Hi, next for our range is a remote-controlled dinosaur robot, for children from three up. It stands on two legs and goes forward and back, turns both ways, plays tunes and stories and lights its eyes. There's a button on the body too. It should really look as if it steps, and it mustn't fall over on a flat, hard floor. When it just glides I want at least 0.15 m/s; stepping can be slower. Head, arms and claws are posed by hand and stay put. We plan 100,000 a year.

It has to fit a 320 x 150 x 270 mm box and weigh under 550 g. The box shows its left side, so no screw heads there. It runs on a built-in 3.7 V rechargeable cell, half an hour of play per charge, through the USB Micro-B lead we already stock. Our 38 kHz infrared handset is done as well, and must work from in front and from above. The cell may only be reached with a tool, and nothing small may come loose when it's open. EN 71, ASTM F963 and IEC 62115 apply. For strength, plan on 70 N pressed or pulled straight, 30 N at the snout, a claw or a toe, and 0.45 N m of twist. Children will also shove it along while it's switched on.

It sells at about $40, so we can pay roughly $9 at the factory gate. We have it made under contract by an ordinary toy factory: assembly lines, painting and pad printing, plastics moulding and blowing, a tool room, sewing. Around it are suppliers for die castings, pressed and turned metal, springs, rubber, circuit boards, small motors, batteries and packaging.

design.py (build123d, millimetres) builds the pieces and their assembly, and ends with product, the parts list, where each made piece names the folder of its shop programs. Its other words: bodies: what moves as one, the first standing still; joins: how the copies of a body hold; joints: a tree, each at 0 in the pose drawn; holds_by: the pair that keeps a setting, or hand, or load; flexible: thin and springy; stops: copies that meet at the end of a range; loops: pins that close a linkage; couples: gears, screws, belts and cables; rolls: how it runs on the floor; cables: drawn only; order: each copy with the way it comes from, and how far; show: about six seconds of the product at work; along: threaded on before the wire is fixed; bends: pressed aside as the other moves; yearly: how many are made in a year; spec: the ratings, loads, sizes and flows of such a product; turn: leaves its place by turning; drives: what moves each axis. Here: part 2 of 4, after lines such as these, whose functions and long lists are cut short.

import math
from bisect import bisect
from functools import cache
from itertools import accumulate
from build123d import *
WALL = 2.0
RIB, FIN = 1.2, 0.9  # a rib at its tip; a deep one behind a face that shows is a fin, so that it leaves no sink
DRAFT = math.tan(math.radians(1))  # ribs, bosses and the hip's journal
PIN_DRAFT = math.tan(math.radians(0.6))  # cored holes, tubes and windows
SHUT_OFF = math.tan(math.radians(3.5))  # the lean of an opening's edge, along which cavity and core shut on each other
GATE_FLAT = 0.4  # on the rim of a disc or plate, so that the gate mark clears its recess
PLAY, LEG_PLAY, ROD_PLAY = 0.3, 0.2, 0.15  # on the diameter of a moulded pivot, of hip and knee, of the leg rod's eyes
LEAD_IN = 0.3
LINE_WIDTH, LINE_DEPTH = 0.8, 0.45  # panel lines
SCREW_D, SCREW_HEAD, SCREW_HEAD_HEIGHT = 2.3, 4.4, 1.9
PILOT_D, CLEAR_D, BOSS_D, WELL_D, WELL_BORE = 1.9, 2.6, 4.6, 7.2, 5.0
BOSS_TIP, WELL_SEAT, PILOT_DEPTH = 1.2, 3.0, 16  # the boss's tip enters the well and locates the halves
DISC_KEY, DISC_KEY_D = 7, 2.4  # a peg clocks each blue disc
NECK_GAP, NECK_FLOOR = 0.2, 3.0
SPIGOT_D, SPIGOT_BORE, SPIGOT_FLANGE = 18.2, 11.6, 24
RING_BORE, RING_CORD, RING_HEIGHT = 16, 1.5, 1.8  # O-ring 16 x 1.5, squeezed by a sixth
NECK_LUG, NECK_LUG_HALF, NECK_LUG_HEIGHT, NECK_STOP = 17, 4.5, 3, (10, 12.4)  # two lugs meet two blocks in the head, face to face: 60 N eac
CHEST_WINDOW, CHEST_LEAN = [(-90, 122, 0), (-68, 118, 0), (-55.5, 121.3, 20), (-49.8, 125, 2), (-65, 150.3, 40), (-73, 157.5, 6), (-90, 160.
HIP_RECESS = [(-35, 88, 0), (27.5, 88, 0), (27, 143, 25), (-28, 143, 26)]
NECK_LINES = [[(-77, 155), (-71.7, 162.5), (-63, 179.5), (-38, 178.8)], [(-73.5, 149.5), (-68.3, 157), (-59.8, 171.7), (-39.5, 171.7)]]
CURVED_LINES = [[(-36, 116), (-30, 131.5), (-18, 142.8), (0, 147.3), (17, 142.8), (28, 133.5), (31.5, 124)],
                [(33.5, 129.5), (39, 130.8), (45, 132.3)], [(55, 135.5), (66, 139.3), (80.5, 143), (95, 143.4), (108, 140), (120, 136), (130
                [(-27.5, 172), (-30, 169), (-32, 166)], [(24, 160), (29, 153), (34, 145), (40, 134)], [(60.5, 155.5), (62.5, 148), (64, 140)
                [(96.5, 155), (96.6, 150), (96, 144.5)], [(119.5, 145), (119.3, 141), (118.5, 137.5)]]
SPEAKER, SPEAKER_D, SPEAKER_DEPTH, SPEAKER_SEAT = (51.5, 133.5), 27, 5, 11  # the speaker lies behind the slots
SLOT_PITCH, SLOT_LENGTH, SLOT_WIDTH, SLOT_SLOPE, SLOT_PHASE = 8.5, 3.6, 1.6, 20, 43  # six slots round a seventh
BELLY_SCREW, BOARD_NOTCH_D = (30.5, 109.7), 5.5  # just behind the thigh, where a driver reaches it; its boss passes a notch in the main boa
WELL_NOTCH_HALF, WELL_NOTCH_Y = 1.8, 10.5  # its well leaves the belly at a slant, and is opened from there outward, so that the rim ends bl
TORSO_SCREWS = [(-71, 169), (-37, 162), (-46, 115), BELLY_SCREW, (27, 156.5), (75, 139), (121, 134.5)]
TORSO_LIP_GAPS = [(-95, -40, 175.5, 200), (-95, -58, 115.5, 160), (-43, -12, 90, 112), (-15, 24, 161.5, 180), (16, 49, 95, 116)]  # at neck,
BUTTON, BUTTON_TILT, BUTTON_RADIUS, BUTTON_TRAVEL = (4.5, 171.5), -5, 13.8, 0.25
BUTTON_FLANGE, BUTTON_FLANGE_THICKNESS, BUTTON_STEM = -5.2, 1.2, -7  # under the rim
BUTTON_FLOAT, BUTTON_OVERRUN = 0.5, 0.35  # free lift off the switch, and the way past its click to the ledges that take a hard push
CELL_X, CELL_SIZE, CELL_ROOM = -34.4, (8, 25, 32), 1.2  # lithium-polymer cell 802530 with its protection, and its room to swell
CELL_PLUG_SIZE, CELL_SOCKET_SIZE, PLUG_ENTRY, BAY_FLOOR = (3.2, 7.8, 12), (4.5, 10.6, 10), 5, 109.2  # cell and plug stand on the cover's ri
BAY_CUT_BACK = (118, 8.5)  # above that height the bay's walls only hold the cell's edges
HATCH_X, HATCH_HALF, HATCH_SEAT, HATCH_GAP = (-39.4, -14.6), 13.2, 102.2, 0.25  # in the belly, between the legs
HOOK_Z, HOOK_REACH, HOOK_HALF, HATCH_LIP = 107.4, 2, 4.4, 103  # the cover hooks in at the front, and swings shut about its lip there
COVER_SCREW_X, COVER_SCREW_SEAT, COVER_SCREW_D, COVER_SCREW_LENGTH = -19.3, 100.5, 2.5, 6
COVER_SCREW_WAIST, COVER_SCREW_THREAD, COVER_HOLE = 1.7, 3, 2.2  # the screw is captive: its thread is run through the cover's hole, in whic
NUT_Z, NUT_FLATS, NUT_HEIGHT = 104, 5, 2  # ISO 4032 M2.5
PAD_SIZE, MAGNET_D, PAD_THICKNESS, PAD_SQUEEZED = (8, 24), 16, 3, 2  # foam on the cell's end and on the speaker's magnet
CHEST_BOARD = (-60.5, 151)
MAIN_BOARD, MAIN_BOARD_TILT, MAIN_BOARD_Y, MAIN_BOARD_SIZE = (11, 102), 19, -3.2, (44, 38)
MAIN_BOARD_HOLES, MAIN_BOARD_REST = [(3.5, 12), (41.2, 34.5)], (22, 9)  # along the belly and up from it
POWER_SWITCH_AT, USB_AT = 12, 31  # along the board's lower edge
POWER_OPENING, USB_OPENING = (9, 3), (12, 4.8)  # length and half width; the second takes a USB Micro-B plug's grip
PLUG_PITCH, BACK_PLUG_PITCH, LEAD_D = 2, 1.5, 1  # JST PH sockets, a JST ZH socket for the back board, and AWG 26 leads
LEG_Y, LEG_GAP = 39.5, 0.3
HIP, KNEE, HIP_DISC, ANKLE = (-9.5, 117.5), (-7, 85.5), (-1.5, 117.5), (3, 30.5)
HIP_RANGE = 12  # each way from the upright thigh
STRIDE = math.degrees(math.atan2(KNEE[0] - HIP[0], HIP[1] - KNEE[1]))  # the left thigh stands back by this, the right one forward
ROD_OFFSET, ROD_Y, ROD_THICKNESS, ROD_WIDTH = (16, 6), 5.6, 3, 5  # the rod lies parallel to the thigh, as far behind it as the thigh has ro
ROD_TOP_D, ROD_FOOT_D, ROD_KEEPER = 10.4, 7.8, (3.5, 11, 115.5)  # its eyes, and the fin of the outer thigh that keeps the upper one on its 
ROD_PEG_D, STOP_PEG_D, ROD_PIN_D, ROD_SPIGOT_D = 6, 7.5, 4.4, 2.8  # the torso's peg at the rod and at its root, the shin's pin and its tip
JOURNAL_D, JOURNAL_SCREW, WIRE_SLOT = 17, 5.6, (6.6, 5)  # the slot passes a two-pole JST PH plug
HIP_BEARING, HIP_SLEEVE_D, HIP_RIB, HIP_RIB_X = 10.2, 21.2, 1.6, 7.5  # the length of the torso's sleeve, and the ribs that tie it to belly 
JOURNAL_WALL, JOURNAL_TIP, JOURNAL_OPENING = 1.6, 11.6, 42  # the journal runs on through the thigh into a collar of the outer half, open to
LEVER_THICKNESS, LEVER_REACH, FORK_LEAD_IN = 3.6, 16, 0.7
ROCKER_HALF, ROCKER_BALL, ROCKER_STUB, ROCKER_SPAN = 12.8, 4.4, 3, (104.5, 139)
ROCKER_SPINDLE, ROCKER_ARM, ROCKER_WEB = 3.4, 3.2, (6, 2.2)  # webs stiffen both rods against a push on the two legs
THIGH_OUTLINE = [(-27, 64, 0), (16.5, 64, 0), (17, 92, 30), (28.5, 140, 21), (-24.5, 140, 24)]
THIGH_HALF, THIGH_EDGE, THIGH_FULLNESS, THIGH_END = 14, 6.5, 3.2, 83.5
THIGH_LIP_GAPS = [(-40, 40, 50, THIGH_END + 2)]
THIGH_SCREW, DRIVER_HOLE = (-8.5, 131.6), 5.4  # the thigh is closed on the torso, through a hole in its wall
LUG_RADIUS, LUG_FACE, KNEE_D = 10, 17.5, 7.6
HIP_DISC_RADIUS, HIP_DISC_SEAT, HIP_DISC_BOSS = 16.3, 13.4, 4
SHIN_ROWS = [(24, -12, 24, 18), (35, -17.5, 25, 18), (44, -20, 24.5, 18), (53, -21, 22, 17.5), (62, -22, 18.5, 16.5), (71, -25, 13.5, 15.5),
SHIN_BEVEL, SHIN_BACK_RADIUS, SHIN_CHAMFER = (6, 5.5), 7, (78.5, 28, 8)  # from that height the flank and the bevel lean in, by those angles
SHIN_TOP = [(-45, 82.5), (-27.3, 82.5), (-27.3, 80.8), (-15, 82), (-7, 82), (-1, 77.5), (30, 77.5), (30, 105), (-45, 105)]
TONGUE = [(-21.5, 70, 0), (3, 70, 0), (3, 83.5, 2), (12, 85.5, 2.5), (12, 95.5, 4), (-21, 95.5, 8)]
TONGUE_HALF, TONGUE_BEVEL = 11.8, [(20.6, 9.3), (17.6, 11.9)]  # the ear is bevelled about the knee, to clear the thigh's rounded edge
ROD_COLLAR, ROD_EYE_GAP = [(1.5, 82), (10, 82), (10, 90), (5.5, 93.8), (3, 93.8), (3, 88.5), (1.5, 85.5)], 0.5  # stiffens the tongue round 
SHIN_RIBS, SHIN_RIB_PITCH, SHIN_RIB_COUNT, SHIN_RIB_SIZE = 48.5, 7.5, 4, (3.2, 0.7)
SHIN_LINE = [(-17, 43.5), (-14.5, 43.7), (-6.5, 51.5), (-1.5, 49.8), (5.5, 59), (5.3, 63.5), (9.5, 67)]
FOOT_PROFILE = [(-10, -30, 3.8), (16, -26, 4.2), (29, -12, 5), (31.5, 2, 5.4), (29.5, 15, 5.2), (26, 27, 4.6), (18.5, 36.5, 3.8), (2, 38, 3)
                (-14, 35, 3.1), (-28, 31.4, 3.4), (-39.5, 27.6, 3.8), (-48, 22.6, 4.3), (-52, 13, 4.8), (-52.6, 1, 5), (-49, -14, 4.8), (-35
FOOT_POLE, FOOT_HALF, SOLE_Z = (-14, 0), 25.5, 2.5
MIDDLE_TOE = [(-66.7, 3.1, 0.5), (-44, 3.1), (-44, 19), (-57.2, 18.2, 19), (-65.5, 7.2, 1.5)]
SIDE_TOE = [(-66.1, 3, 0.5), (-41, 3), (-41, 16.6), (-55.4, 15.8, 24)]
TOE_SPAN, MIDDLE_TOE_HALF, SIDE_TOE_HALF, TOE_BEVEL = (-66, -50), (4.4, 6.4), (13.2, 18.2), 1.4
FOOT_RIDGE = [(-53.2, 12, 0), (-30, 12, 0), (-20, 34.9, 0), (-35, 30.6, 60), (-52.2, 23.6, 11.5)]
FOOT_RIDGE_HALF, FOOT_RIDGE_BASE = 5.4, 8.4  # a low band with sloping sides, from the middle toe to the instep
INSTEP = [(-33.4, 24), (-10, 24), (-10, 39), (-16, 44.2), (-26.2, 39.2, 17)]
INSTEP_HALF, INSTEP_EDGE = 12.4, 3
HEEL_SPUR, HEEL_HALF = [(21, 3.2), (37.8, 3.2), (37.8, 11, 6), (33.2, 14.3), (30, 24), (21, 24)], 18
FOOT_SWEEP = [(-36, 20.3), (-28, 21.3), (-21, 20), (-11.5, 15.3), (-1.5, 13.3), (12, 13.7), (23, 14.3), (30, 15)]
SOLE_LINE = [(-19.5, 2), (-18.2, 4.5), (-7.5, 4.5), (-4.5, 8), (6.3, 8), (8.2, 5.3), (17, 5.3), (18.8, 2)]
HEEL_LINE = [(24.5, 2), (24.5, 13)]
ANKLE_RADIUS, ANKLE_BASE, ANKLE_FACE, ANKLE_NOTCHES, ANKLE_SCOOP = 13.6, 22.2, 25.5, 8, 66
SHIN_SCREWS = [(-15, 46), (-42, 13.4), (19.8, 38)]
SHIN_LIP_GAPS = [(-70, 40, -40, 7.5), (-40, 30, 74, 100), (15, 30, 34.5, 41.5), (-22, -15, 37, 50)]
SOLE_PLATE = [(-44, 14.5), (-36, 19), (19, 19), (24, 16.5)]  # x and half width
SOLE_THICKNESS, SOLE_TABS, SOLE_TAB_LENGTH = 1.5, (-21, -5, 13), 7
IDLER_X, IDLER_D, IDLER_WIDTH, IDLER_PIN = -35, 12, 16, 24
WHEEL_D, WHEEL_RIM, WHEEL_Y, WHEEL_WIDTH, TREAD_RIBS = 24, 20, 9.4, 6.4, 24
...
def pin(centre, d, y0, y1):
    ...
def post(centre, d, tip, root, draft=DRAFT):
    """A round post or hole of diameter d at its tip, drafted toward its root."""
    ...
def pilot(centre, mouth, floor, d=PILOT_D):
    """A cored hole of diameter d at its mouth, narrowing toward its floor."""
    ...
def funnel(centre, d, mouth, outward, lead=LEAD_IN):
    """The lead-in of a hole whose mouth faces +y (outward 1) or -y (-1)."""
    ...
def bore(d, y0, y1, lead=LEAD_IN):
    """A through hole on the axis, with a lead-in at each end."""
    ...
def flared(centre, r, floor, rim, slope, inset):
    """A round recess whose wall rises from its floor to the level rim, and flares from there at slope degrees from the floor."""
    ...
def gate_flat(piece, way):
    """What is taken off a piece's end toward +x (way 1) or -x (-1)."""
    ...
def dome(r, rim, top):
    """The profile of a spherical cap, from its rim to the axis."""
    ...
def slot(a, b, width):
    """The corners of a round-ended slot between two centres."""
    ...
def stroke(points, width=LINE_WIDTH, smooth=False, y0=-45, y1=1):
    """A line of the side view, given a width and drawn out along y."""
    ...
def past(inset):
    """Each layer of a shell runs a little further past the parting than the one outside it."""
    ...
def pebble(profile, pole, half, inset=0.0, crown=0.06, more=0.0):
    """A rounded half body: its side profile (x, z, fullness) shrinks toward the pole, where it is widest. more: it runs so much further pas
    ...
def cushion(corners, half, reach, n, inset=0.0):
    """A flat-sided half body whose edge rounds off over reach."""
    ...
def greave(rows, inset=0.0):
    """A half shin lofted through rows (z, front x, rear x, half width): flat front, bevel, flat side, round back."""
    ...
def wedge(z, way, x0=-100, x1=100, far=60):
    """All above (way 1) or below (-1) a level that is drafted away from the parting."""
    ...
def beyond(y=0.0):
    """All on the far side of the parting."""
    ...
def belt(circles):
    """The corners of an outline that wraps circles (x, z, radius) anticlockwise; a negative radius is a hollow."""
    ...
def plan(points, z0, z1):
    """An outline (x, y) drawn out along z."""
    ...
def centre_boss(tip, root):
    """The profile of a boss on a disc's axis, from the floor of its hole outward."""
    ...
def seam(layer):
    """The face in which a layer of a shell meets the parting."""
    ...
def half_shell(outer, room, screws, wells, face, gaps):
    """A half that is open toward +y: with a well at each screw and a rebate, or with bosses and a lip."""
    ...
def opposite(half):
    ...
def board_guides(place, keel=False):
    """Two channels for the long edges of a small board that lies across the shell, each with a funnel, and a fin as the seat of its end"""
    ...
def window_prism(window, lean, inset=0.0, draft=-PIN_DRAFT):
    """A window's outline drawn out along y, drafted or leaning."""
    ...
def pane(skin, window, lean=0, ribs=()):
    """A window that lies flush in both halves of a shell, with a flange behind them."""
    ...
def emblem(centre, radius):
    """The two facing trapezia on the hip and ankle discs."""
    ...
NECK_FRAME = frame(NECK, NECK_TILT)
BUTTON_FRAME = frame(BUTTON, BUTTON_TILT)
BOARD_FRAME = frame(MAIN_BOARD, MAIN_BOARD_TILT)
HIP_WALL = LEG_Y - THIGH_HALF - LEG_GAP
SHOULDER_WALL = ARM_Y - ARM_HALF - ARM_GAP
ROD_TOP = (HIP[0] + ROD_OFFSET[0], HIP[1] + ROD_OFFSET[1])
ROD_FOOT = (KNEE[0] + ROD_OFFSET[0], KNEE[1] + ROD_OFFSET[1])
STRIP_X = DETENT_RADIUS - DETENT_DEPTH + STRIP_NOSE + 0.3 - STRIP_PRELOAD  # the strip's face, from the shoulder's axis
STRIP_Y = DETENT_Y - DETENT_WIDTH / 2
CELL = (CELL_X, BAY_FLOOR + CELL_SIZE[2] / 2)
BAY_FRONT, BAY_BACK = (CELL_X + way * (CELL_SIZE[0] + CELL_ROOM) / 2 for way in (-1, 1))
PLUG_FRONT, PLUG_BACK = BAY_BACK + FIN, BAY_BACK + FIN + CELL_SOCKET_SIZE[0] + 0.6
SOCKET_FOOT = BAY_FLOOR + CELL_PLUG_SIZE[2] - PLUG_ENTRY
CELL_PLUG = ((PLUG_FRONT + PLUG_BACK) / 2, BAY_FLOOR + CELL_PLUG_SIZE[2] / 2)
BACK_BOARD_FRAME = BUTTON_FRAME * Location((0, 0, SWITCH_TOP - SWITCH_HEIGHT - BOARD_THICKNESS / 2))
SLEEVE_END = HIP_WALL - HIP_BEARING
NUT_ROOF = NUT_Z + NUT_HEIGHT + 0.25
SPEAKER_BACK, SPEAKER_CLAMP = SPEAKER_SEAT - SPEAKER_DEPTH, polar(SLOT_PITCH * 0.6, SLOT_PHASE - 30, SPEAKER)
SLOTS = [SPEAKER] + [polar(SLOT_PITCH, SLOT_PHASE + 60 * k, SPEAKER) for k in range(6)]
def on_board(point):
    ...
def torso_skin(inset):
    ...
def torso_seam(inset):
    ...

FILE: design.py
def hip_recess(inset):
    with BuildPart() as recess:
        add(rib(HIP_RECESS, inset - HIP_WALL, -45, -inset))
        fillet(recess.edges().group_by(Axis.Y)[-1], WALL / 2 + inset)
    return recess.part


def shoulder_recess(inset):
    return post(SHOULDER, 2 * (CAP_RADIUS + 0.6 + inset), inset - SHOULDER_WALL, -45)


def button_collar(inset):
    return upright([(0, -11), (23 - 1.2 * inset, -11), (16.8 - inset, -2 - inset / 2), (14.8 - inset, -inset), (0, 0.5 - inset)]).moved(BUTTON_FRAME)


def neck_spigot():
    r, groove, under = SPIGOT_D / 2, RING_BORE / 2, NECK_GAP + NECK_FLOOR + 0.3
    with BuildPart() as spigot:
        add(upright([(0, -1), (r, -1), (r, RING_HEIGHT - 1.05), (groove, RING_HEIGHT - 1), (groove, RING_HEIGHT + 1), (r, RING_HEIGHT + 1.05), (r, under),
                     (SPIGOT_FLANGE / 2, under + 0.2), (SPIGOT_FLANGE / 2, under + 1.8), (0, under + 2.6)]))
        add(rib(rectangle(-NECK_LUG, NECK_LUG, under + 0.45, under + 0.45 + NECK_LUG_HEIGHT), -NECK_LUG_HALF, 1))
    return spigot.part.moved(NECK_FRAME)


def seam_openings():
    """The openings that both halves share: power switch, USB socket, the cell's hatch, the neck's bore and the button's guide."""
    belly = [slab(rectangle(at - length / 2, at + length / 2, -9, 0.5), (1, 0.1 - (half + 1) * SHUT_OFF), (-half, 0.1)).moved(BOARD_FRAME) for at, (length, half) in ((POWER_SWITCH_AT, POWER_OPENING), (USB_AT, USB_OPENING))]
    bores = [upright([(0, -4), (r, -4), (r, top), (0, top + 2)]).moved(place) for r, top, place in ((SPIGOT_BORE / 2, 8, NECK_FRAME), (BUTTON_RADIUS + 0.2, 2, BUTTON_FRAME))]
    front, rear, step, top = *HATCH_X, PLUG_BACK + 0.3, BAY_FLOOR + 0.2
    corners = lambda less: [(front + less, 90 + less), (rear - less, 90 + less), (rear - less, HATCH_SEAT), (step, HATCH_SEAT), (step, top), (front + less, top)]
    hatch = Solid.make_loft([outline(corners(y * (PIN_DRAFT - SHUT_OFF)), -y * PIN_DRAFT, y) for y in (1, -HATCH_HALF)], ruled=True)
    return [*belly, hatch, *bores]


def rod_peg():
    """Its root is the hip's stop; the leg rod hangs on its step"""
    step, end = ROD_Y + ROD_THICKNESS - LEG_Y + 0.15, ROD_Y - LEG_Y - 4
    return turned(ROD_TOP, [(0, -HIP_WALL + 1), (STOP_PEG_D / 2 + 0.03, -HIP_WALL + 1), (STOP_PEG_D / 2 - 0.05, step), (ROD_PEG_D / 2, step), (ROD_PEG_D / 2 - 0.05, end + 2.2), (ROD_PEG_D / 2 - 1.2, end), (0, end)])


@cache
def torso_outside():
    lines = [stroke(line) for line in NECK_LINES] + [stroke(line, smooth=True) for line in CURVED_LINES]
    with BuildPart() as torso:
        add(torso_skin(0))
        add(Compound(lines).cut(torso_skin(LINE_DEPTH)), mode=Mode.SUBTRACT)
        add(button_collar(0))
        add([wedge(0, 1, -40, 40).moved(NECK_FRAME), hip_recess(0), shoulder_recess(0), window_prism(CHEST_WINDOW, CHEST_LEAN)], mode=Mode.SUBTRACT)
        add([neck_spigot(), post(SHOULDER, SHOULDER_BOSS_D, -SHOULDER_WALL, -22)])
        add([rod_peg(), shoulder_lug()])
        add([prism(slot(polar(-SLOT_LENGTH / 2, SLOT_SLOPE, at), polar(SLOT_LENGTH / 2, SLOT_SLOPE, at), SLOT_WIDTH), -40, -14) for at in SLOTS], mode=Mode.SUBTRACT)
    return torso.part


def strip_seats(lift):
    """A slotted post for a detent strip's tail, and a boss for its eye."""
    seat = rib(rectangle(STRIP_X - 1.3, STRIP_X + STRIP_THICKNESS + 1.3, -STRIP_TAIL - 1.4, 2 - STRIP_TAIL), DETENT_WIDTH - DETENT_Y, -40)
    groove = slab(rectangle(STRIP_X - 0.15, STRIP_X + STRIP_THICKNESS + 0.02, -STRIP_TAIL - 0.2, 0), (-DETENT_Y, 0), (0, -DETENT_Y * PIN_DRAFT))
    eye, tip = (STRIP_X + STRIP_THICKNESS / 2, STRIP_EYE), -STRIP_Y - WALL / 2
    return [shape.moved(frame(SHOULDER, -lift)) for shape in (seat.cut(groove), post(eye, BOSS_D, tip, -40).cut(pilot(eye, tip, tip - PILOT_DEPTH)))]


def rocker_bearings(forks):
    """The left half has forks that hold the rocker by themselves, the right one keepers that close them"""
    half, x = (ROCKER_STUB + LEG_PLAY) / 2, HIP[0]
    mouth = [(x - half - 1, half + 0.5), (x - half, half - 0.5), (x - half + 0.01, 0), (x + half - 0.01, 0), (x + half, half - 0.5), (x + half + 1, half + 0.5)]
    plates = [fin(rectangle(x - width, x + width, z0, z0 + HIP_RIB), half if forks else -half - 0.05)
              for width, z0 in ((4, ROCKER_SPAN[0] - HIP_RIB - 0.1), (HIP_RIB_X + 1.2, ROCKER_SPAN[1] + 0.1))]
    return [plate.cut(spindle(x, 2 * half, 90, 160), plan(mouth, 90, 160)) for plate in plates] if forks else plates


def hip_bearing():
    """A sleeve for the journal, with ribs to the belly, the arch and the cell bay, and one behind the rod's peg"""
    (x, z), tip, half = HIP, -SLEEVE_END - 0.3, HIP_RIB / 2
    peg_x, arch = ROD_TOP[0] + ROD_PEG_D / 4 + 0.4 + half, ROCKER_SPAN[1] + 1
    ribs = [rectangle(x - HIP_RIB_X - half, x - HIP_RIB_X + half, NUT_ROOF + 0.6, arch), rectangle(x + HIP_RIB_X - half, x + HIP_RIB_X + half, 98, arch),
            rectangle(PLUG_BACK + 0.5, peg_x, z - half, z + half), rectangle(peg_x - half, peg_x + half, 100, arch + 3.5)]
    return post(HIP, HIP_SLEEVE_D, -SLEEVE_END, -HIP_WALL).fuse(*[rib(corners, tip, -HIP_WALL) for corners in ribs])


def hip_bore():
    r = lambda y: (JOURNAL_D + LEG_PLAY) / 2 - (y + HIP_WALL + LEG_GAP) * DRAFT
    return turned(HIP, [(0, 1 - SLEEVE_END), (r(-SLEEVE_END), 1 - SLEEVE_END), (r(-SLEEVE_END), -SLEEVE_END), (r(-HIP_WALL), LEAD_IN - HIP_WALL), (r(-HIP_WALL) + 2 * LEAD_IN, -LEAD_IN - HIP_WALL), (0, -LEAD_IN - HIP_WALL)])


def shoulder_bore():
    r = lambda y: (ARM_ROOT_D + PLAY) / 2 - (y + SHOULDER_WALL) * PIN_DRAFT
    return turned(SHOULDER, [(0, 1 - DETENT_Y), (r(-DETENT_Y), 1 - DETENT_Y), (r(-SHOULDER_WALL - 7), -SHOULDER_WALL - 7), (0, -SHOULDER_WALL - 7)])


def shoulder_lug():
    """At each end of the shoulder's range the flat wall of the arm's cap lies on one of its ends"""
    (inner, outer), root, tip = STOP_LUG, 1 - SHOULDER_WALL, -SHOULDER_WALL - STOP_LUG_HEIGHT
    lean = STOP_LUG_HEIGHT * DRAFT
    ring = turned(SHOULDER, [(inner, root), (outer, root), (outer - lean, tip), (inner + lean, tip)])
    wall = rib(rectangle(CAP_FLAT - WALL + 0.12, 20, -20, 20), root + 1, tip - 1)
    return ring.cut(*[wall.moved(frame(SHOULDER, ARM_WAY - end)) for end in SHOULDER_RANGE])


def cell_bay():
    """A slot for the cell and one for its plug and socket, both open to the hatch, and the housing of the cover's nut"""
    roof, shelf, low, x = BAY_FLOOR + CELL_SIZE[2] + PAD_SQUEEZED, SOCKET_FOOT + CELL_SOCKET_SIZE[2] + 0.3, 95, COVER_SCREW_X
    walls = [(BAY_FRONT - FIN, low), (BAY_FRONT, low), (BAY_FRONT, roof), (BAY_BACK, roof), (BAY_BACK, low), (PLUG_FRONT, low), (PLUG_FRONT, shelf), (PLUG_BACK, shelf), (PLUG_BACK, low),
             (PLUG_BACK + RIB, low), (PLUG_BACK + RIB, shelf + FIN), (PLUG_FRONT, shelf + FIN), (PLUG_FRONT, roof + FIN), (BAY_FRONT - FIN, roof + FIN)]
    (height, depth), flats = BAY_CUT_BACK, NUT_FLATS / 2 + 0.15
    cut_back = [(BAY_FRONT - 3, height), (CELL_X, height), (CELL_X, shelf + 2), (PLUG_FRONT + 2, shelf + 2), (PLUG_FRONT + 2, roof + 5), (BAY_FRONT - 3, roof + 5)]
    across = lambda x0, x1, z, y: fin(rectangle(x0 - 0.4, x1 + 0.4, z - FIN / 2, z + FIN / 2), -y, -38)
    corner = flats / math.cos(math.radians(30))
    hexagon = plan([(x, -corner), (x + 4 * flats, corner), (x - 4 * flats, corner)], NUT_Z - 1, NUT_ROOF + 1)  # the pocket's floor keeps the nut on the screw's axis
    with BuildPart() as bay:
        add(fin(walls, 0))
        add(rib(cut_back, -depth, 1), mode=Mode.SUBTRACT)
        add([*[across(BAY_FRONT, BAY_BACK, z, CELL_SIZE[1] / 2 + 0.4) for z in (CELL[1] - 11, CELL[1] + 5)],
             across(PLUG_FRONT, PLUG_BACK, SOCKET_FOOT - FIN / 2 - 0.05, CELL_PLUG_SIZE[1] / 2 + 0.2), across(PLUG_FRONT, PLUG_BACK, shelf - 4, CELL_SOCKET_SIZE[1] / 2 + 0.2),
             rib(rectangle(PLUG_BACK + 0.6, x + flats + RIB, low + 1, NUT_ROOF + RIB), 0, -38)])
        add([slab(rectangle(x - flats, x + flats, NUT_Z, NUT_ROOF), (1, -0.02), (-NUT_FLATS * 0.62, 0.03)) & hexagon, slab(rectangle(x - 1.9, x + 1.9, NUT_Z + 0.05, NUT_ROOF - 0.05), (-1.5, 0), (-26, 0.24))], mode=Mode.SUBTRACT)
        add(spindle(x, COVER_SCREW_D + 0.4, low - 2, NUT_ROOF + 3), mode=Mode.SUBTRACT)
        add(block(CELL_PLUG[0] - 1.2, CELL_PLUG[0] + 1.2, -PLUG_PITCH - 0.9, 1, shelf - 1, shelf + 3), mode=Mode.SUBTRACT)
        add(slab(rectangle(BAY_FRONT - 3, BAY_FRONT + 1, HOOK_Z - 0.2, BAY_FLOOR + 0.8), (1, 0), (-HOOK_HALF - 0.3, 0.06)), mode=Mode.SUBTRACT)
    return bay.part


@cache
def torso_room():
    guide, ledge = BUTTON_RADIUS + 0.2, BUTTON_FLANGE - BUTTON_FLANGE_THICKNESS - BUTTON_TRAVEL - BUTTON_OVERRUN
    upright_fin = lambda x, z0, z1: fin(rectangle(x - FIN / 2, x + FIN / 2, z0, z1), 0, -30).moved(BUTTON_FRAME)
    pads = [upright_fin(side * (guide + FIN), BUTTON_FLANGE + BUTTON_FLOAT + 0.08, 2) for side in (-1, 1)]
    ledges = [upright_fin(side * (BUTTON_RADIUS - 0.8), ledge - 5.5, ledge) for side in (-1, 1)]
    with BuildPart() as room:
        add(torso_skin(WALL))
        add(button_collar(WALL))
        add([wedge(-WALL, 1, -40, 40).moved(NECK_FRAME), hip_recess(WALL)], mode=Mode.SUBTRACT)
        add(shoulder_recess(WALL).fuse(post(SHOULDER, SHOULDER_SLEEVE_D, -DETENT_Y - 0.2, -40)), mode=Mode.SUBTRACT)
        add([*pads, *ledges, *board_guides(BACK_BOARD_FRAME, keel=True), *board_guides(frame(CHEST_BOARD, 90))], mode=Mode.SUBTRACT)
        add(cell_bay(), mode=Mode.SUBTRACT)
        add(hip_bearing(), mode=Mode.SUBTRACT)
        add([*seam_openings(), hip_bore(), shoulder_bore()])
        add(pilot(ROD_TOP, WALL - HIP_WALL, ROD_Y - LEG_Y, ROD_PEG_D / 2))
    return room.part


def driver_hole(turn):
    return pin(swung(THIGH_SCREW, turn, HIP), DRIVER_HOLE, WALL + 1 - HIP_WALL, -HIP_WALL - 1)


def make_torso_left():
    r = SPEAKER_D / 2 + 0.15
    seat = turned(SPEAKER, [(r - 1.5, -35), (r + 1.5, -35), (r + RIB, 2.5 - SPEAKER_SEAT), (r, 2.5 - SPEAKER_SEAT), (r, -SPEAKER_SEAT), (r - 1.2, -SPEAKER_SEAT)])
    board_posts = [post(on_board(at), BOSS_D, MAIN_BOARD_Y, -40).cut(pilot(on_board(at), MAIN_BOARD_Y, MAIN_BOARD_Y - PILOT_DEPTH)) for at in MAIN_BOARD_HOLES]
    room = torso_room().cut(seat, *board_posts, post(on_board(MAIN_BOARD_REST), 2.5, MAIN_BOARD_Y, -40), *strip_seats(0), *rocker_bearings(forks=True))
    forks = [fork & beyond() for fork in rocker_bearings(forks=True)]
    with BuildPart() as torso:
        add(half_shell(torso_outside(), room, TORSO_SCREWS, False, torso_seam, TORSO_LIP_GAPS))
        add(forks)
        add(driver_hole(0), mode=Mode.SUBTRACT)
    return torso.part


def make_torso_right():
    room = torso_room().cut(post(SPEAKER_CLAMP, 3, 0, -30), *strip_seats(RIGHT_ARM_LIFT), *rocker_bearings(forks=False))
    with BuildPart() as torso:
        add(half_shell(torso_outside(), room, TORSO_SCREWS, True, torso_seam, TORSO_LIP_GAPS))
        add(post(SPEAKER_CLAMP, 2.7, SPEAKER_BACK - PAD_SQUEEZED, 0))  # presses the speaker's pad
        add(driver_hole(-2 * STRIDE), mode=Mode.SUBTRACT)
        add(rib(rectangle(-WELL_NOTCH_HALF, WELL_NOTCH_HALF, -WELL_D, 0), -WELL_NOTCH_Y, -40).moved(frame(BELLY_SCREW, MAIN_BOARD_TILT)), mode=Mode.SUBTRACT)
        mirror(about=Plane.XZ, mode=Mode.REPLACE)
    return torso.part


def make_chest_window():
    return pane(torso_skin, CHEST_WINDOW, CHEST_LEAN)


def standing(x0, x1, y0, y1, top):
    """A rib of the cell cover, drafted downward from its top."""
    ring = lambda z, more: Wire.make_polygon([(x0 - more, y0 - more, z), (x1 + more, y0 - more, z), (x1 + more, y1 + more, z), (x0 - more, y1 + more, z)])
    return Solid.make_loft([ring(top, 0), ring(top - 14, 14 * PIN_DRAFT)], ruled=True)

def make_cell_cover():
    """A piece of the belly: a hook in front, a screw behind, and ribs on which cell and plug stand"""
    front, rear, x = HATCH_X[0] + HATCH_GAP, HATCH_X[1] - HATCH_GAP, COVER_SCREW_X
    side, less = HATCH_GAP - HATCH_HALF, HATCH_HALF * SHUT_OFF
    ribs = [standing(front - 1, PLUG_BACK - 1.3, y, y + RIB, BAY_FLOOR) for y in (-HOOK_HALF, -CELL_SIZE[1] / 2 + 1.5)]
    screw_boss = upright([(0, 95), (4.05, 95), (3.9, HATCH_SEAT - 0.03), (0, HATCH_SEAT - 0.03)]).moved(Location((x, 0, 0)))
    with BuildPart() as cover:
        add(torso_skin(0))
        add(plan([(front, 0), (front + less, side), (rear - less, side), (rear, 0)], 90, BAY_FLOOR + 2), mode=Mode.INTERSECT)
        add(torso_skin(WALL).cut(*ribs, screw_boss, standing(front - 1, front + RIB, 0.5 - HOOK_HALF, 1, BAY_FLOOR)), mode=Mode.SUBTRACT)
        add(block(front - HOOK_REACH, front + 0.5, 0.3 - HOOK_HALF, 0, HOOK_Z, HOOK_Z + RIB))
        add([spindle(x, COVER_HOLE, 90, BAY_FLOOR), spindle(x, 2 * COVER_SCREW_D + 0.4, 90, COVER_SCREW_SEAT)], mode=Mode.SUBTRACT)
        add(block(rear - GATE_FLAT, rear + 1, -HATCH_HALF, 1, 90, BAY_FLOOR), mode=Mode.SUBTRACT)
        mirror(about=Plane.XZ)
    return cover.part


def make_back_button():
    r, under = BUTTON_RADIUS, BUTTON_FLANGE - BUTTON_FLANGE_THICKNESS
    with BuildPart() as button:
        with BuildSketch(Plane.XZ) as profile:
            add(section([(0, 2), (0.9, 2), (1, BUTTON_STEM), (1.9, BUTTON_STEM), (2, 1.9), [(7, 1.2)], (r - 1.7, -0.4), (r - 1.5, under), (r + 1.7, under), (r + 1.7, BUTTON_FLANGE),
                         (r, BUTTON_FLANGE), *dome(r - 0.12, 0.8, 3.6)]))
            fillet(profile.vertices().sort_by_distance((r - 1.7, -0.4))[0], 0.9)
        revolve(axis=Axis.Z)
    return button.part


# ---------------------------------------------------------------- thighs
JOURNAL_END = THIGH_HALF + LEG_GAP + HIP_BEARING + 0.2
JOURNAL_SCREWS = [polar(JOURNAL_SCREW, STRIDE + way, HIP) for way in (90, 270)]
DISC_FLOOR = HIP_DISC_SEAT - HIP_DISC_BOSS


@cache
def thigh_skin(inset):
    return cushion(THIGH_OUTLINE, THIGH_HALF, THIGH_EDGE, THIGH_FULLNESS, inset)


def thigh_seam(inset):
    return Face(outline(THIGH_OUTLINE, inset))


def thigh_outside(face):
    """face: the profile of the knee lug's face, from its rim inward."""
    with BuildPart() as thigh:
        add(thigh_skin(0))
        add(wedge(THIGH_END, -1), mode=Mode.SUBTRACT)
        add(turned(KNEE, [(0, 0.05), (WELL_D / 2 + 1, 0.05), (WELL_D / 2 + 1, -8), (LUG_RADIUS, -8), (LUG_RADIUS - 0.15, -15.2), [(LUG_RADIUS - 0.8, -16.8)], (LUG_RADIUS - 2.4, -LUG_FACE), *face]))
    return thigh.part


def knee_core(inset=0.0):
    return turned(KNEE, [(0, -10), (LUG_RADIUS - WALL + inset, -10), (LUG_RADIUS - WALL - 0.3 + inset, 2.4 - LUG_FACE - inset), (0, 2.4 - LUG_FACE - inset)])


def disc_socket(inset):
    return post(HIP_DISC, BOSS_D + 0.2 + 2 * inset, 1.3 * inset - DISC_FLOOR, -20)


def journal_opening(y0, y1):
    """The gap in the journal's tube and its collar; it widens from y0 toward y1."""
    ends = [polar(2 * JOURNAL_D, way * JOURNAL_OPENING, HIP) for way in (-1, 1)]
    return rib([HIP, *ends], y0, y1)


@cache
def thigh_outer():
    face = [(4.8, -LUG_FACE), (4.3, 0.9 - LUG_FACE), *dome(3.7, 0.9 - LUG_FACE, 0.4 - LUG_FACE)]
    journal = post(KNEE, KNEE_D - 0.1, -9, -20).cut(pilot(KNEE, 0, -21, PILOT_D + 0.1))
    r, top = JOURNAL_D / 2 - (JOURNAL_TIP + THIGH_HALF) * PIN_DRAFT + 0.1, WALL - THIGH_HALF + 3
    collar = turned(HIP, [(r, -15), (r + RIB + 0.1, -15), (r + RIB, top), (r + 0.5, top), (r + 0.03, top - 0.5)]).cut(journal_opening(-16, 0))
    x0, x1, z = ROD_KEEPER
    room = thigh_skin(WALL).fuse(knee_core()).cut(disc_socket(RIB), journal, collar)
    with BuildPart() as thigh:
        add(half_shell(thigh_outside(face), room, [KNEE, THIGH_SCREW], False, thigh_seam, THIGH_LIP_GAPS))
        add(fin(rectangle(x0, x1, z - FIN / 2, z + FIN / 2), ROD_Y - 0.3, WALL - THIGH_HALF - 0.3))
        add([post(HIP_DISC, 2 * HIP_DISC_RADIUS + 0.4, -HIP_DISC_SEAT, -16), disc_socket(0), pin(HIP_DISC, CLEAR_D, -5, -12),
             pin(polar(DISC_KEY, 180, HIP_DISC), DISC_KEY_D + 0.2, -11, -15)], mode=Mode.SUBTRACT)
    return thigh.part


def wire_slot():
    return rectangle(-WIRE_SLOT[0] / 2, WIRE_SLOT[0] / 2, -WIRE_SLOT[1] / 2, WIRE_SLOT[1] / 2, 0.8)


def journal_cup(inset=0.0):
    return post(HIP, JOURNAL_D - 2 * JOURNAL_WALL - 0.3 + 2 * inset, WALL - JOURNAL_END - inset, JOURNAL_TIP + 1, PIN_DRAFT)


def stop_slot():
    """The torso's peg runs in it, and stops the hip in its round ends"""
    reach, middle = math.hypot(*ROD_OFFSET), math.degrees(math.atan2(ROD_OFFSET[1], ROD_OFFSET[0])) + STRIDE
    half, swept = STOP_PEG_D / 2 + PLAY, HIP_RANGE - math.degrees((PLAY - 0.02) / reach)
    at = lambda r, turn, past_end=0: polar(past_end, middle + turn + math.copysign(90, turn), polar(r, middle + turn, HIP))
    points = [at(reach + half, -swept), [at(reach + half, 0)], at(reach + half, swept), [at(reach, swept, half)],
              at(reach - half, swept), [at(reach - half, 0)], at(reach - half, -swept), [at(reach, -swept, half)]]
    return Solid.extrude(Plane.XZ.offset(15) * section(points), (0, 4, 0))


@cache
def thigh_inner():
    face = [(6, -LUG_FACE), (5.7, 0.7 - LUG_FACE), (4.4, 0.7 - LUG_FACE), (4.1, -LUG_FACE), (0, -LUG_FACE)]
    r, end = lambda y: JOURNAL_D / 2 - (y + THIGH_HALF) * PIN_DRAFT, JOURNAL_D / 2 - HIP_BEARING * DRAFT
    journal = turned(HIP, [(0, -13), (JOURNAL_D / 2, -13), (JOURNAL_D / 2, -THIGH_HALF), (end, 0.5 - JOURNAL_END), (end - 0.5, -JOURNAL_END), (0, -JOURNAL_END)])
    tube = turned(HIP, [(0, -12.5), (r(-12.5), -12.5), (r(JOURNAL_TIP), JOURNAL_TIP - LEAD_IN), (r(JOURNAL_TIP) - LEAD_IN, JOURNAL_TIP), (0, JOURNAL_TIP)])
    room = thigh_skin(WALL).fuse(knee_core(), journal_cup()).cut(*[post(at, BOSS_D, -15, -JOURNAL_END) for at in JOURNAL_SCREWS])
    with BuildPart() as thigh:
        add(half_shell(thigh_outside(face).fuse(journal), room, [KNEE, THIGH_SCREW], True, thigh_seam, THIGH_LIP_GAPS))
        add(tube.cut(journal_cup(), journal_opening(-13, JOURNAL_TIP + 1)))
        add([prism(wire_slot(), -JOURNAL_END - 1, -13).moved(frame(HIP, STRIDE)), *[pilot(at, -JOURNAL_END, -14.5) for at in JOURNAL_SCREWS], stop_slot()], mode=Mode.SUBTRACT)
    return thigh.part


def make_left_thigh_outer():
    return thigh_outer()


def make_left_thigh_inner():
    return opposite(thigh_inner())


def make_right_thigh_outer():
    return opposite(thigh_outer())


def make_right_thigh_inner():
    return thigh_inner()


def make_hip_disc():
    r = HIP_DISC_RADIUS
    cap = lambda down: dome(9.2, down - 3.2, down - 4.6)
    with BuildPart() as disc:
        add(turned((0, 0), [(r - 1.7, 0), (r, 0), (r - 0.1, -1.4), (11.8, -4.7), (11, -4.7), *cap(0), *centre_boss(HIP_DISC_BOSS, -3), (9.6, -1.6), (11.4, -2.9), (r - 1.8, -0.5)]))
        add(post((-DISC_KEY, 0), DISC_KEY_D, 1.4, -2.8))
        add(gate_flat(disc.part, 1), mode=Mode.SUBTRACT)
        add([line & turned((0, 0), [(0, -8), (9.2, -8), *cap(LINE_DEPTH)]) for line in emblem((0, 0), 9)], mode=Mode.SUBTRACT)
    return disc.part


def make_hip_lever():
    """Screwed to the journal inside the torso: it holds the leg on, and its fork drives the rocker."""
    fork = ROCKER_BALL / 2 + 0.1
    with BuildPart() as lever:
        add(slab(belt([(-7.3, -3, 3), (-3, -7.3, 3), (3, -7.3, 3), (7.3, -3, 3), (7.3, 4, 3), (4, LEVER_REACH + 2, 1.5), (-4, LEVER_REACH + 2, 1.5), (-7.3, 4, 3)]), (0, 0), (LEVER_THICKNESS, 0.06)))
        add(slab(rectangle(-fork, fork, LEVER_REACH - 3.5, LEVER_REACH + 8, 1), (-1, 0.01), (LEVER_THICKNESS - FORK_LEAD_IN, -0.03), (LEVER_THICKNESS + 1, -FORK_LEAD_IN - 1)), mode=Mode.SUBTRACT)
        add(slab(wire_slot(), (-1, 0.01), (LEVER_THICKNESS + 1, -0.05)), mode=Mode.SUBTRACT)
        for z in (-JOURNAL_SCREW, JOURNAL_SCREW):
            add([pin((0, z), CLEAR_D, -1, 5), pin((0, z), SCREW_HEAD + 0.3, WALL, 5)], mode=Mode.SUBTRACT)
    return lever.part


def make_rocker():
    """A cross: its spindle stands in the torso, its ball ends lie in the levers' forks."""
    low, high = (z - HIP[1] - LEVER_REACH for z in ROCKER_SPAN)
    stub, shaft, ball, rod, wide, thick = (d / 2 for d in (ROCKER_STUB, ROCKER_SPINDLE, ROCKER_BALL, ROCKER_ARM, *ROCKER_WEB))
    throat = ROCKER_HALF - math.sqrt(ball * ball - rod * rod)
    arm = [(0, -ROCKER_HALF - ball), [(ball, -ROCKER_HALF)], (rod, -throat), (rod, throat), [(ball, ROCKER_HALF)], (0, ROCKER_HALF + ball)]
    end = lambda z, way: [(0, z - way * 2.5), (stub - LEAD_IN, z - way * 2.5), (stub, z - way * 2.2), (stub, z), (stub + 0.7, z + way * 0.1), (stub + 0.7, z + way), (shaft, z + way * 1.6)]
    web = lambda a, b: [(-1, a), (1, a), (wide, a / 3), (wide, b / 3), (1, b), (-1, b), (-wide, b / 3), (-wide, a / 3)]
    with BuildPart() as rocker:
        add(upright([*end(low, 1), *end(high, -1)[::-1]]))
        add(turned((0, 0), arm))
        add([prism(web(low + 2, high - 0.5), -thick, thick), plan(web(-throat, throat), -thick, thick)])
    return rocker.part


def make_leg_rod():
    length = math.dist(HIP, KNEE)
    with BuildPart() as rod:
        with BuildSketch(Plane.XZ):
            with Locations((0, -length / 2)):
                Rectangle(ROD_WIDTH, length)
            for z, eye, d in ((0, ROD_TOP_D, ROD_PEG_D), (-length, ROD_FOOT_D, ROD_PIN_D)):
                with Locations((0, z)):
                    Circle(eye / 2)
                    Circle((d + ROD_PLAY) / 2, mode=Mode.SUBTRACT)
        extrude(amount=ROD_THICKNESS / 2, both=True)
    return rod.part


# ---------------------------------------------------------------- shins and feet
IDLER = (IDLER_X, IDLER_D / 2)
SOLE_TOP = SOLE_Z + 0.05 + SOLE_THICKNESS
TAB_Z = SOLE_Z + WALL + 0.42


def in_leg(point):
    """A point of the gear case, in the leg's side view."""
    x, z = swung(point, CASE_TILT)
    return AXLE[0] + x, AXLE[1] + z


@cache
def shin_skin(inset):
    return greave(SHIN_ROWS, inset)


@cache
def foot_skin(inset):
    return pebble(FOOT_PROFILE, FOOT_POLE, FOOT_HALF, inset)


def bevelled(corners, half, bevel, inset):
    """A drafted block with a bevelled edge, as one layer of a shell."""
    edge = max(bevel - 0.6 * inset, 0.2)
    return slab(corners, (past(inset) + 0.03, inset), (edge + inset - half, inset + half * DRAFT), (inset - half, inset + half * DRAFT + edge))


def toe(corners, halves, inset):
    """An arched wedge that narrows toward its tip, as one layer of a shell. Its back is bevelled, its sole stays flat."""
    flare = (halves[1] - halves[0]) / (TOE_SPAN[1] - TOE_SPAN[0])
    side, bevel = flare * TOE_SPAN[0] - halves[0] + 1.05 * inset, TOE_BEVEL - 0.5 * inset
    sole, lean = corners[0][1], halves[1] * DRAFT
    lowered = [(x + 0.5 * bevel, z - 0.7 * bevel * (z > sole), *r) for x, z, *r in corners]
    return Solid.make_loft([outline(corners, inset, past(inset) + 0.03), outline(corners, inset + lean, side + bevel, flare), outline(lowered, inset + lean + 0.05, side, flare)], ruled=True)


def instep(inset):
    """An arched plate between foot and shin, with rounded edges."""
    edge, face, lean = INSTEP_EDGE - 0.6 * inset, inset - INSTEP_HALF, inset + INSTEP_HALF * DRAFT
    return slab(INSTEP, (past(inset) + 0.03, inset), (face + edge, lean + 0.2), (face + 0.3 * edge, lean + 0.2 + 0.35 * edge), (face, lean + 0.2 + edge))


def shin_top(inset):
    corners = SHIN_TOP if not inset else [(-45, 80.5), *SHIN_TOP[3:]]
    return rib(corners, 1, -30, -inset)


def shin_chamfer(inset):
    z, *angles = SHIN_CHAMFER
    _, front, _, half = SHIN_ROWS[-2]
    corner = (front + SHIN_BEVEL[0] + 0.3, -half - 0.1, z)
    return [block(-20, 40, -10, inset, -4, 12).moved(Location(corner, (0, 0, turn)) * Rot(-lean, 0, 0)) for turn, lean in zip((0, -45), angles)]


def shin_seam(inset):
    layers = [seam(foot_skin(inset)), seam(shin_skin(inset)), *[Face(outline(corners, inset)) for corners in (INSTEP, HEEL_SPUR, MIDDLE_TOE)]]
    with BuildSketch(Plane.XZ) as face:
        add([Plane.XZ.to_local_coords(layer) for layer in layers])
    return face.sketch.face()


def shin_layer(inset, shin, foot):
    """Shin, foot, toes, instep, heel, tongue and the seat of the ankle disc as one body."""
    shin = shin.cut(shin_top(inset), post(KNEE, 2 * (LUG_RADIUS + 0.4 + inset), inset - TONGUE_HALF + 0.1, -30)).cut(*shin_chamfer(inset))
    with BuildPart() as layer:
        add(foot)
        add(wedge(SOLE_Z + inset, -1), mode=Mode.SUBTRACT)
        add(shin)
        add([toe(SIDE_TOE, SIDE_TOE_HALF, inset), instep(inset), bevelled(HEEL_SPUR, HEEL_HALF, 1.5, inset), bevelled(TONGUE, TONGUE_HALF, 1.2, inset)])
        add(toe(MIDDLE_TOE, MIDDLE_TOE_HALF, inset))
        add(flared(ANKLE, ANKLE_RADIUS + 0.5, ANKLE_BASE - 0.6, ANKLE_BASE - 0.3, ANKLE_SCOOP, inset), mode=Mode.SUBTRACT)
    return layer.part


def ankle_disc():
    r = ANKLE_RADIUS
    cap = lambda down: dome(8.3, down + 1 - ANKLE_FACE, down - ANKLE_FACE)
    with BuildPart() as disc:
        add(turned((0, 0), [(0, -16.5), (r, -16.5), (r - 0.1, -ANKLE_BASE), (10.4, -ANKLE_FACE), (9.2, -ANKLE_FACE), *cap(0)]))
        add([prism(rectangle(11.3, 12.6, -1.1, 1.1), -30, -ANKLE_BASE - 0.5).moved(swing(360 * k / ANKLE_NOTCHES)) for k in range(ANKLE_NOTCHES)], mode=Mode.SUBTRACT)
        add([line & turned((0, 0), [(0, -29), (8.3, -29), *cap(LINE_DEPTH)]) for line in emblem((0, 0), 8)], mode=Mode.SUBTRACT)
    return disc.part.moved(frame(ANKLE))


def ankle_core(inset):
    r = ANKLE_RADIUS - inset
    return turned(ANKLE, [(0, -12), (r + 0.1, -12), (r - 0.1, 0.6 * inset - ANKLE_BASE), (r - 2.2, 1 + inset - ANKLE_FACE), (0, 0.4 + inset - ANKLE_FACE)])


def shin_ribs():
    height, proud = SHIN_RIB_SIZE
    ribs = []
    for k in range(SHIN_RIB_COUNT):
        z = SHIN_RIBS + k * SHIN_RIB_PITCH
        front = lambda at: next(a[1] + (b[1] - a[1]) * (at - a[0]) / (b[0] - a[0]) for a, b in zip(SHIN_ROWS, SHIN_ROWS[1:]) if at <= b[0])
        low, high = z - height / 2, z + height / 2
        corners = [(front(low) - proud, low), (front(low) + 1.3, low - 0.6), (front(high) + 1.3, high + 0.6), (front(high) - proud, high)]
        ribs.append(slab(corners, (0.15, 0), (-9, 0.2), (-10, 0.8)))
    return ribs


@cache
def shin_outside():
    shin = shin_skin(0).cut(stroke(SHIN_LINE).cut(shin_skin(LINE_DEPTH)))
    foot = foot_skin(0).cut(Compound([stroke(FOOT_SWEEP, 1.1, smooth=True), stroke(SOLE_LINE), stroke(HEEL_LINE)]).cut(foot_skin(LINE_DEPTH)))
    with BuildPart() as leg:
        add(shin_layer(0, shin, foot))
        add([slab(FOOT_RIDGE, (0.16, 0), (-FOOT_RIDGE_HALF, 0.25), (-FOOT_RIDGE_BASE, 2.8)), *shin_ribs()])
        add(ankle_disc())
    return leg.part


def sole_outline(less):
    half = [(x + (less if k == 0 else -less if k == len(SOLE_PLATE) - 1 else 0), w - less) for k, (x, w) in enumerate(SOLE_PLATE)]
    (front, front_half), (rear, rear_half) = half[0], half[-1]
    return [(front - front_half * SHUT_OFF, 0), *[(x, -w) for x, w in half], (rear + rear_half * SHUT_OFF, 0), *half[::-1]]


def tongue_mouth():
    """The tongue is open to the rod and the wires"""
    return rib([(-17, 80), (0.5, 80), (0.5, 86), (4, 88), (9.6, 88), (9.6, 82), (16, 82), (16, 100), (-17, 100)], WALL - TONGUE_HALF + 0.1, 1, draft=SHUT_OFF)


def sole_opening():
    return plan(sole_outline(0), 0, SOLE_Z + WALL + 0.5)


@cache
def shin_room():
    x, z = IDLER
    holder = rib(rectangle(x - 2.2, x + 2.2, SOLE_TOP + 0.2, z + 2.2), -IDLER_WIDTH / 2 - 0.3, -30).cut(pin(IDLER, GEAR_PIN_D + 0.1, 0, -IDLER_PIN / 2 - 0.3))
    clips = [rib(rectangle(x - SOLE_TAB_LENGTH / 2, x + SOLE_TAB_LENGTH / 2, TAB_Z + RIB + 0.1, TAB_Z + 2 * RIB + 0.1), -19, -27) for x in SOLE_TABS]
    locators = [turned(in_leg(at), [(0, 3 - CASE_HALF), (LOCATOR_D / 2 - 0.4, 3 - CASE_HALF), (LOCATOR_D / 2, 2.5 - CASE_HALF), (LOCATOR_D / 2, -CASE_HALF - 0.1), (2.2, -CASE_HALF - 0.1), (2.45, -30), (0, -30)]) for at in CASE_LOCATORS]
    fins = [rib(rectangle(fin_x - dx, fin_x + dx, fin_z - dz, fin_z + dz), -CASE_HALF - 0.6, -29)  # they stiffen the posts that carry the weight
            for fin_x, fin_z in map(in_leg, CASE_LOCATORS) for dx, dz in ((RIB / 2, LOCATOR_FIN), (LOCATOR_FIN, RIB / 2))]
    heel_x, heel_z = SHIN_SCREWS[-1]
    web = rib(rectangle(heel_x + 1.4, heel_x + 6, heel_z - 1.7, heel_z + 1.7), 0, -20)  # ties the rear boss to the wall
    collar = rib(ROD_COLLAR, 1, -TONGUE_HALF).cut(post(ROD_FOOT, ROD_FOOT_D + 2 * ROD_EYE_GAP, -TONGUE_HALF - 1, 2))
    with BuildPart() as room:
        add(shin_layer(WALL, shin_skin(WALL), foot_skin(WALL)))
        add(ankle_core(WALL))
        add(tongue_mouth())
        add([holder, web, collar, *fins, *clips, *locators], mode=Mode.SUBTRACT)
        add([sole_opening().cut(holder), pin(KNEE, KNEE_D + LEG_PLAY, -5, -TONGUE_HALF - 1)])
    return room.part


def tongue_bevel():
    (r0, y0), (r1, y1) = TONGUE_BEVEL
    return turned(KNEE, [(r0, -y0), (r1, -y1), (r0 + 2, -y1), (r0 + 2, -y0)]) & block(KNEE[0] + LUG_RADIUS, 30, -20, 0, THIGH_END, 100)


@cache
def shin_outer():
    root = WALL - TONGUE_HALF - 0.3
    tie = rectangle(-RIB / 2, RIB / 2, -ROD_FOOT_D / 2 - 2 * ROD_EYE_GAP, -ROD_PIN_D / 2)
    with BuildPart() as shin:
        add(half_shell(shin_outside(), shin_room(), SHIN_SCREWS, False, shin_seam, SHIN_LIP_GAPS))
        add(post(ROD_FOOT, ROD_PIN_D + 0.8, ROD_Y - 0.2, root))  # keeps the rod on its pin, and props the pin's tip
        add(rib(tie, -0.3, root).moved(frame(ROD_FOOT, -20)))  # ties the prop to the collar
        add([pilot(ROD_FOOT, ROD_Y - 0.2, WALL - TONGUE_HALF + 0.3, ROD_SPIGOT_D + 0.2), tongue_bevel()], mode=Mode.SUBTRACT)
    return shin.part


@cache
def shin_inner():
    root, pad, step, tip = WALL - TONGUE_HALF - 0.3, -ROD_Y - ROD_THICKNESS - 0.15, 0.1 - ROD_Y, 4 - ROD_Y
    r, spigot = ROD_PIN_D / 2, ROD_SPIGOT_D / 2
    with BuildPart() as shin:
        add(half_shell(shin_outside(), shin_room(), SHIN_SCREWS, True, shin_seam, SHIN_LIP_GAPS))
        add(turned(ROD_FOOT, [(0, tip), (spigot - 0.4, tip), (spigot - 0.04, tip - 0.6), (spigot, step), (r - LEAD_IN, step), (r - 0.03, step - LEAD_IN), (r, pad), (r + 0.6, pad), (r + 0.65, root), (0, root)]))
        add(tongue_bevel(), mode=Mode.SUBTRACT)
    return shin.part


def make_left_shin_outer():
    return shin_outer()


def make_left_shin_inner():
    return opposite(shin_inner())


def make_right_shin_outer():
    return opposite(shin_outer())


def make_right_shin_inner():
    return shin_inner()


def make_sole_plate():
    edge = SOLE_PLATE[1][1] - 0.2
    with BuildPart() as sole:
        add(plan(sole_outline(0.2), SOLE_Z + 0.05, SOLE_TOP))
        add(gate_flat(sole.part, -1), mode=Mode.SUBTRACT)
        for x in SOLE_TABS:
            for side in (-1, 1):
                step = [(edge - 1.6, SOLE_TOP), (edge, SOLE_TOP), (edge, TAB_Z), (edge + 1.9, TAB_Z), (edge + 1.9, TAB_Z + RIB), (edge - 1.6, TAB_Z + RIB)]
                add(Solid.extrude(section([(x - SOLE_TAB_LENGTH / 2, side * y, z) for y, z in step]), (SOLE_TAB_LENGTH, 0, 0)))
        with BuildSketch():
            with Locations((IDLER_X, 0)):
                RectangleRounded(IDLER_D + 0.2, IDLER_WIDTH + 1, 0.4)
            with Locations((AXLE[0] - 0.5, 0)):
                RectangleRounded(20.6, 2 * (WHEEL_Y + WHEEL_WIDTH) + 1, 0.6)
            with Locations((in_leg(LOWER_CLUSTER)[0], 0)):
                RectangleRounded(6, 2 * CASE_HALF + 1, 0.6)
        extrude(amount=6, mode=Mode.SUBTRACT)
    return sole.part


def make_idler_roller():
    r, half, hole = IDLER_D / 2, IDLER_WIDTH / 2, GEAR_PIN_D / 2 + 0.1
    side = lambda s: [(hole, s * half), (2.3, s * half), (2.45, s * 0.8), (r - 1.7, s * 0.8), (r - 1.5, s * half), (r - 0.6, s * half), (r - 0.1, s * (half - 0.5))]
    with BuildPart() as roller:
        add(turned((0, 0), [*side(-1), (r, 0), *side(1)[::-1]]))
    return roller.part


# ---------------------------------------------------------------- foot drive
LOWER_CLUSTER = polar(MODULE * (PINION_TEETH + FINAL_TEETH) / 2, GEAR_WAYS[0])
UPPER_CLUSTER = polar(MODULE * (PINION_TEETH + CLUSTER_TEETH) / 2, GEAR_WAYS[1], LOWER_CLUSTER)
CROWN = polar(MODULE * (PINION_TEETH + CLUSTER_TEETH) / 2, GEAR_WAYS[2], UPPER_CLUSTER)
MOTOR = (CROWN[0], CROWN[1] + MOTOR_FACE)
CLUSTER_LENGTH = GEAR_FACE + PINION_FACE
CROWN_PINION_END = UPPER_CLUSTER_Y + 0.4 - CROWN_PINION_FACE
CASE_INSIDE = CASE_HALF - CASE_WALL
RIM_MIDDLE = (RIM_START + WHEEL_WIDTH) / 2
COLLAR_Y = CASE_INSIDE - AXLE_FLOAT - COLLAR_WIDTH
SPRING_FITTED = COLLAR_Y - FINAL_Y


def meshing(phase, teeth, way, mate):
    """The angle of a tooth of the mate that lies that way from a gear with a tooth at phase."""
    return way + 180 + 180 / mate - (phase - way) * teeth / mate


CROWN_PHASE = 90 + 180 / CROWN_TEETH
UPPER_PHASE = meshing(CROWN_PHASE, PINION_TEETH, GEAR_WAYS[2] + 180, CLUSTER_TEETH)
LOWER_PHASE = meshing(UPPER_PHASE, PINION_TEETH, GEAR_WAYS[1] + 180, CLUSTER_TEETH)
FINAL_PHASE = meshing(LOWER_PHASE, PINION_TEETH, GEAR_WAYS[0] + 180, FINAL_TEETH)


def teeth(count, shift, y0, y1):
    """An involute spur gear about y, with a tooth on +x. Pressure angle 20 degrees."""
    alpha, pitch = math.radians(20), MODULE * count / 2
    base, root, tip = pitch * math.cos(alpha), pitch + MODULE * (shift - 1.25), pitch + MODULE * (shift + (1 if count > 10 else 0.8))
    involute = lambda angle: math.tan(angle) - angle
    half = lambda r: math.degrees((MODULE * (math.pi / 2 + 2 * shift * math.tan(alpha)) - BACKLASH / 2) / (2 * pitch) + involute(alpha) - involute(math.acos(min(base / r, 1))))
    spot = lambda r, angle: (polar(r, angle)[0], y0, polar(r, angle)[1])
    foot, points = max(base, root + 0.1), []
    for k in range(count):
        flank = lambda s: [spot(root, 360 * k / count + s * half(root)), spot(foot, 360 * k / count + s * half(foot)),
                           [spot((foot + tip) / 2, 360 * k / count + s * half((foot + tip) / 2))], spot(tip, 360 * k / count + s * half(tip))]
        points += flank(-1) + flank(1)[::-1]
    return Solid.extrude(section(points), (0, y1 - y0, 0))


def make_cluster_gear():
    with BuildPart() as gear:
        add([teeth(CLUSTER_TEETH, -SHIFT, -GEAR_FACE, 0), teeth(PINION_TEETH, SHIFT, -CLUSTER_LENGTH, -GEAR_FACE)])
        add(bore(GEAR_PIN_D + GEAR_PLAY, -CLUSTER_LENGTH, 0), mode=Mode.SUBTRACT)
    return gear.part


def make_crown_gear():
    tooth = Solid.make_loft([Wire.make_polygon([(r, CROWN_TIP, -tip / 2), (r, CROWN_TIP, tip / 2), (r, CROWN_ROOT, root / 2), (r, CROWN_ROOT + 0.3, root / 2), (r, CROWN_ROOT + 0.3, -root / 2), (r, CROWN_ROOT, -root / 2)]) for r, tip, root in CROWN_TOOTH], ruled=True)
    with BuildPart() as gear:
        add([pin((0, 0), 2 * CROWN_TOOTH[-1][0] + 0.2, CROWN_ROOT, CROWN_BACK), teeth(PINION_TEETH, SHIFT, CROWN_PINION_END, UPPER_CLUSTER_Y + 0.4),
             pin((0, 0), 7.5, UPPER_CLUSTER_Y + 0.4, CROWN_ROOT)])
        add([tooth.moved(swing(360 * k / CROWN_TEETH)) for k in range(CROWN_TEETH)])
        add(bore(GEAR_PIN_D + GEAR_PLAY, CROWN_PINION_END, CROWN_BACK), mode=Mode.SUBTRACT)
    return gear.part


def clutch_ridges(more=0.0):
    """The dog's ridges. With more, they are longer and higher: the gear's grooves."""
    inner, outer = RIDGE_SPAN[0] - 2 * more, RIDGE_SPAN[1] + 2 * more
    tip, foot, top = RIDGE_TIP / 2 - more, RIDGE_TIP / 2 + RIDGE_HEIGHT, DOG_FACE + RIDGE_HEIGHT + more
    ridge = Solid.extrude(section([(inner, DOG_FACE, -foot), (inner, top, -tip), (inner, top, tip), (inner, DOG_FACE, foot)]), (outer - inner, 0, 0))
    return [ridge.moved(swing(360 * k / RIDGES)) for k in range(RIDGES)]


def make_axle_gear():
    """It turns loose on the dog's hub, and the spring presses it onto the ridges."""
    with BuildPart() as gear:
        add(teeth(FINAL_TEETH, -SHIFT, FINAL_Y - FINAL_FACE, FINAL_Y))
        add([pin((0, 0), DOG_HUB + GEAR_PLAY, -10, DOG_SEAT + 0.1), *clutch_ridges(0.1)], mode=Mode.SUBTRACT)
        add([pin((0, 0), AXLE_BODY + GEAR_PLAY, -10, 0), funnel((0, 0), AXLE_BODY + GEAR_PLAY, FINAL_Y, 1, LEAD_IN / 2)], mode=Mode.SUBTRACT)
    return gear.part

def make_clutch_dog():
    back, r, hole = AXLE_FLOAT - CASE_INSIDE, DOG_HUB / 2, AXLE_D / 2 - 0.02
    with BuildPart() as dog:
        add(turned((0, 0), [(hole, back), (DOG_D / 2, back), (DOG_D / 2, DOG_FACE), (r, DOG_FACE), (r, DOG_SEAT - LEAD_IN), (r - LEAD_IN, DOG_SEAT), (hole, DOG_SEAT)]))
        add(clutch_ridges())
    return dog.part


def make_clutch_spring():
    with BuildPart() as spring:
        Cylinder(SPRING_D / 2, SPRING_FITTED, align=(Align.CENTER, Align.CENTER, Align.MIN))
        Hole(SPRING_D / 2 - SPRING_WIRE)
    return spring.part


def axle_profile():
    end, step, collar = AXLE_LENGTH / 2, WHEEL_Y - 0.1, COLLAR_Y + COLLAR_WIDTH
    tip = lambda s: [(0, s * end), (AXLE_TIP / 2 - LEAD_IN, s * end), (AXLE_TIP / 2, s * (end - LEAD_IN)), (AXLE_TIP / 2, s * (step + 0.4)), (AXLE_D / 2, s * step)]
    return [*tip(-1), (AXLE_D / 2, DOG_SEAT), (AXLE_BODY / 2, DOG_SEAT), (AXLE_BODY / 2, COLLAR_Y), (COLLAR_D / 2, COLLAR_Y), (COLLAR_D / 2, collar), (AXLE_D / 2, collar), *tip(1)[::-1]]


def make_axle():
    """Knurled under the dog and the wheels: the crests stand out 0.15 on the diameter. The dog passes over the smaller knurl and stops on a shoulder; the wheels stop on the ends."""
    with BuildPart() as axle:
        with BuildSketch(Plane.XZ):
            add(section(axle_profile()))
        revolve(axis=Axis.Z)
    return axle.part


def rim_ridge(r):
    return [(r + RIM_RIDGE * high, RIM_MIDDLE + along) for high, along in ((0, -0.9), (0.9, -0.5), (1, 0), (0.9, 0.5), (0, 0.9))]
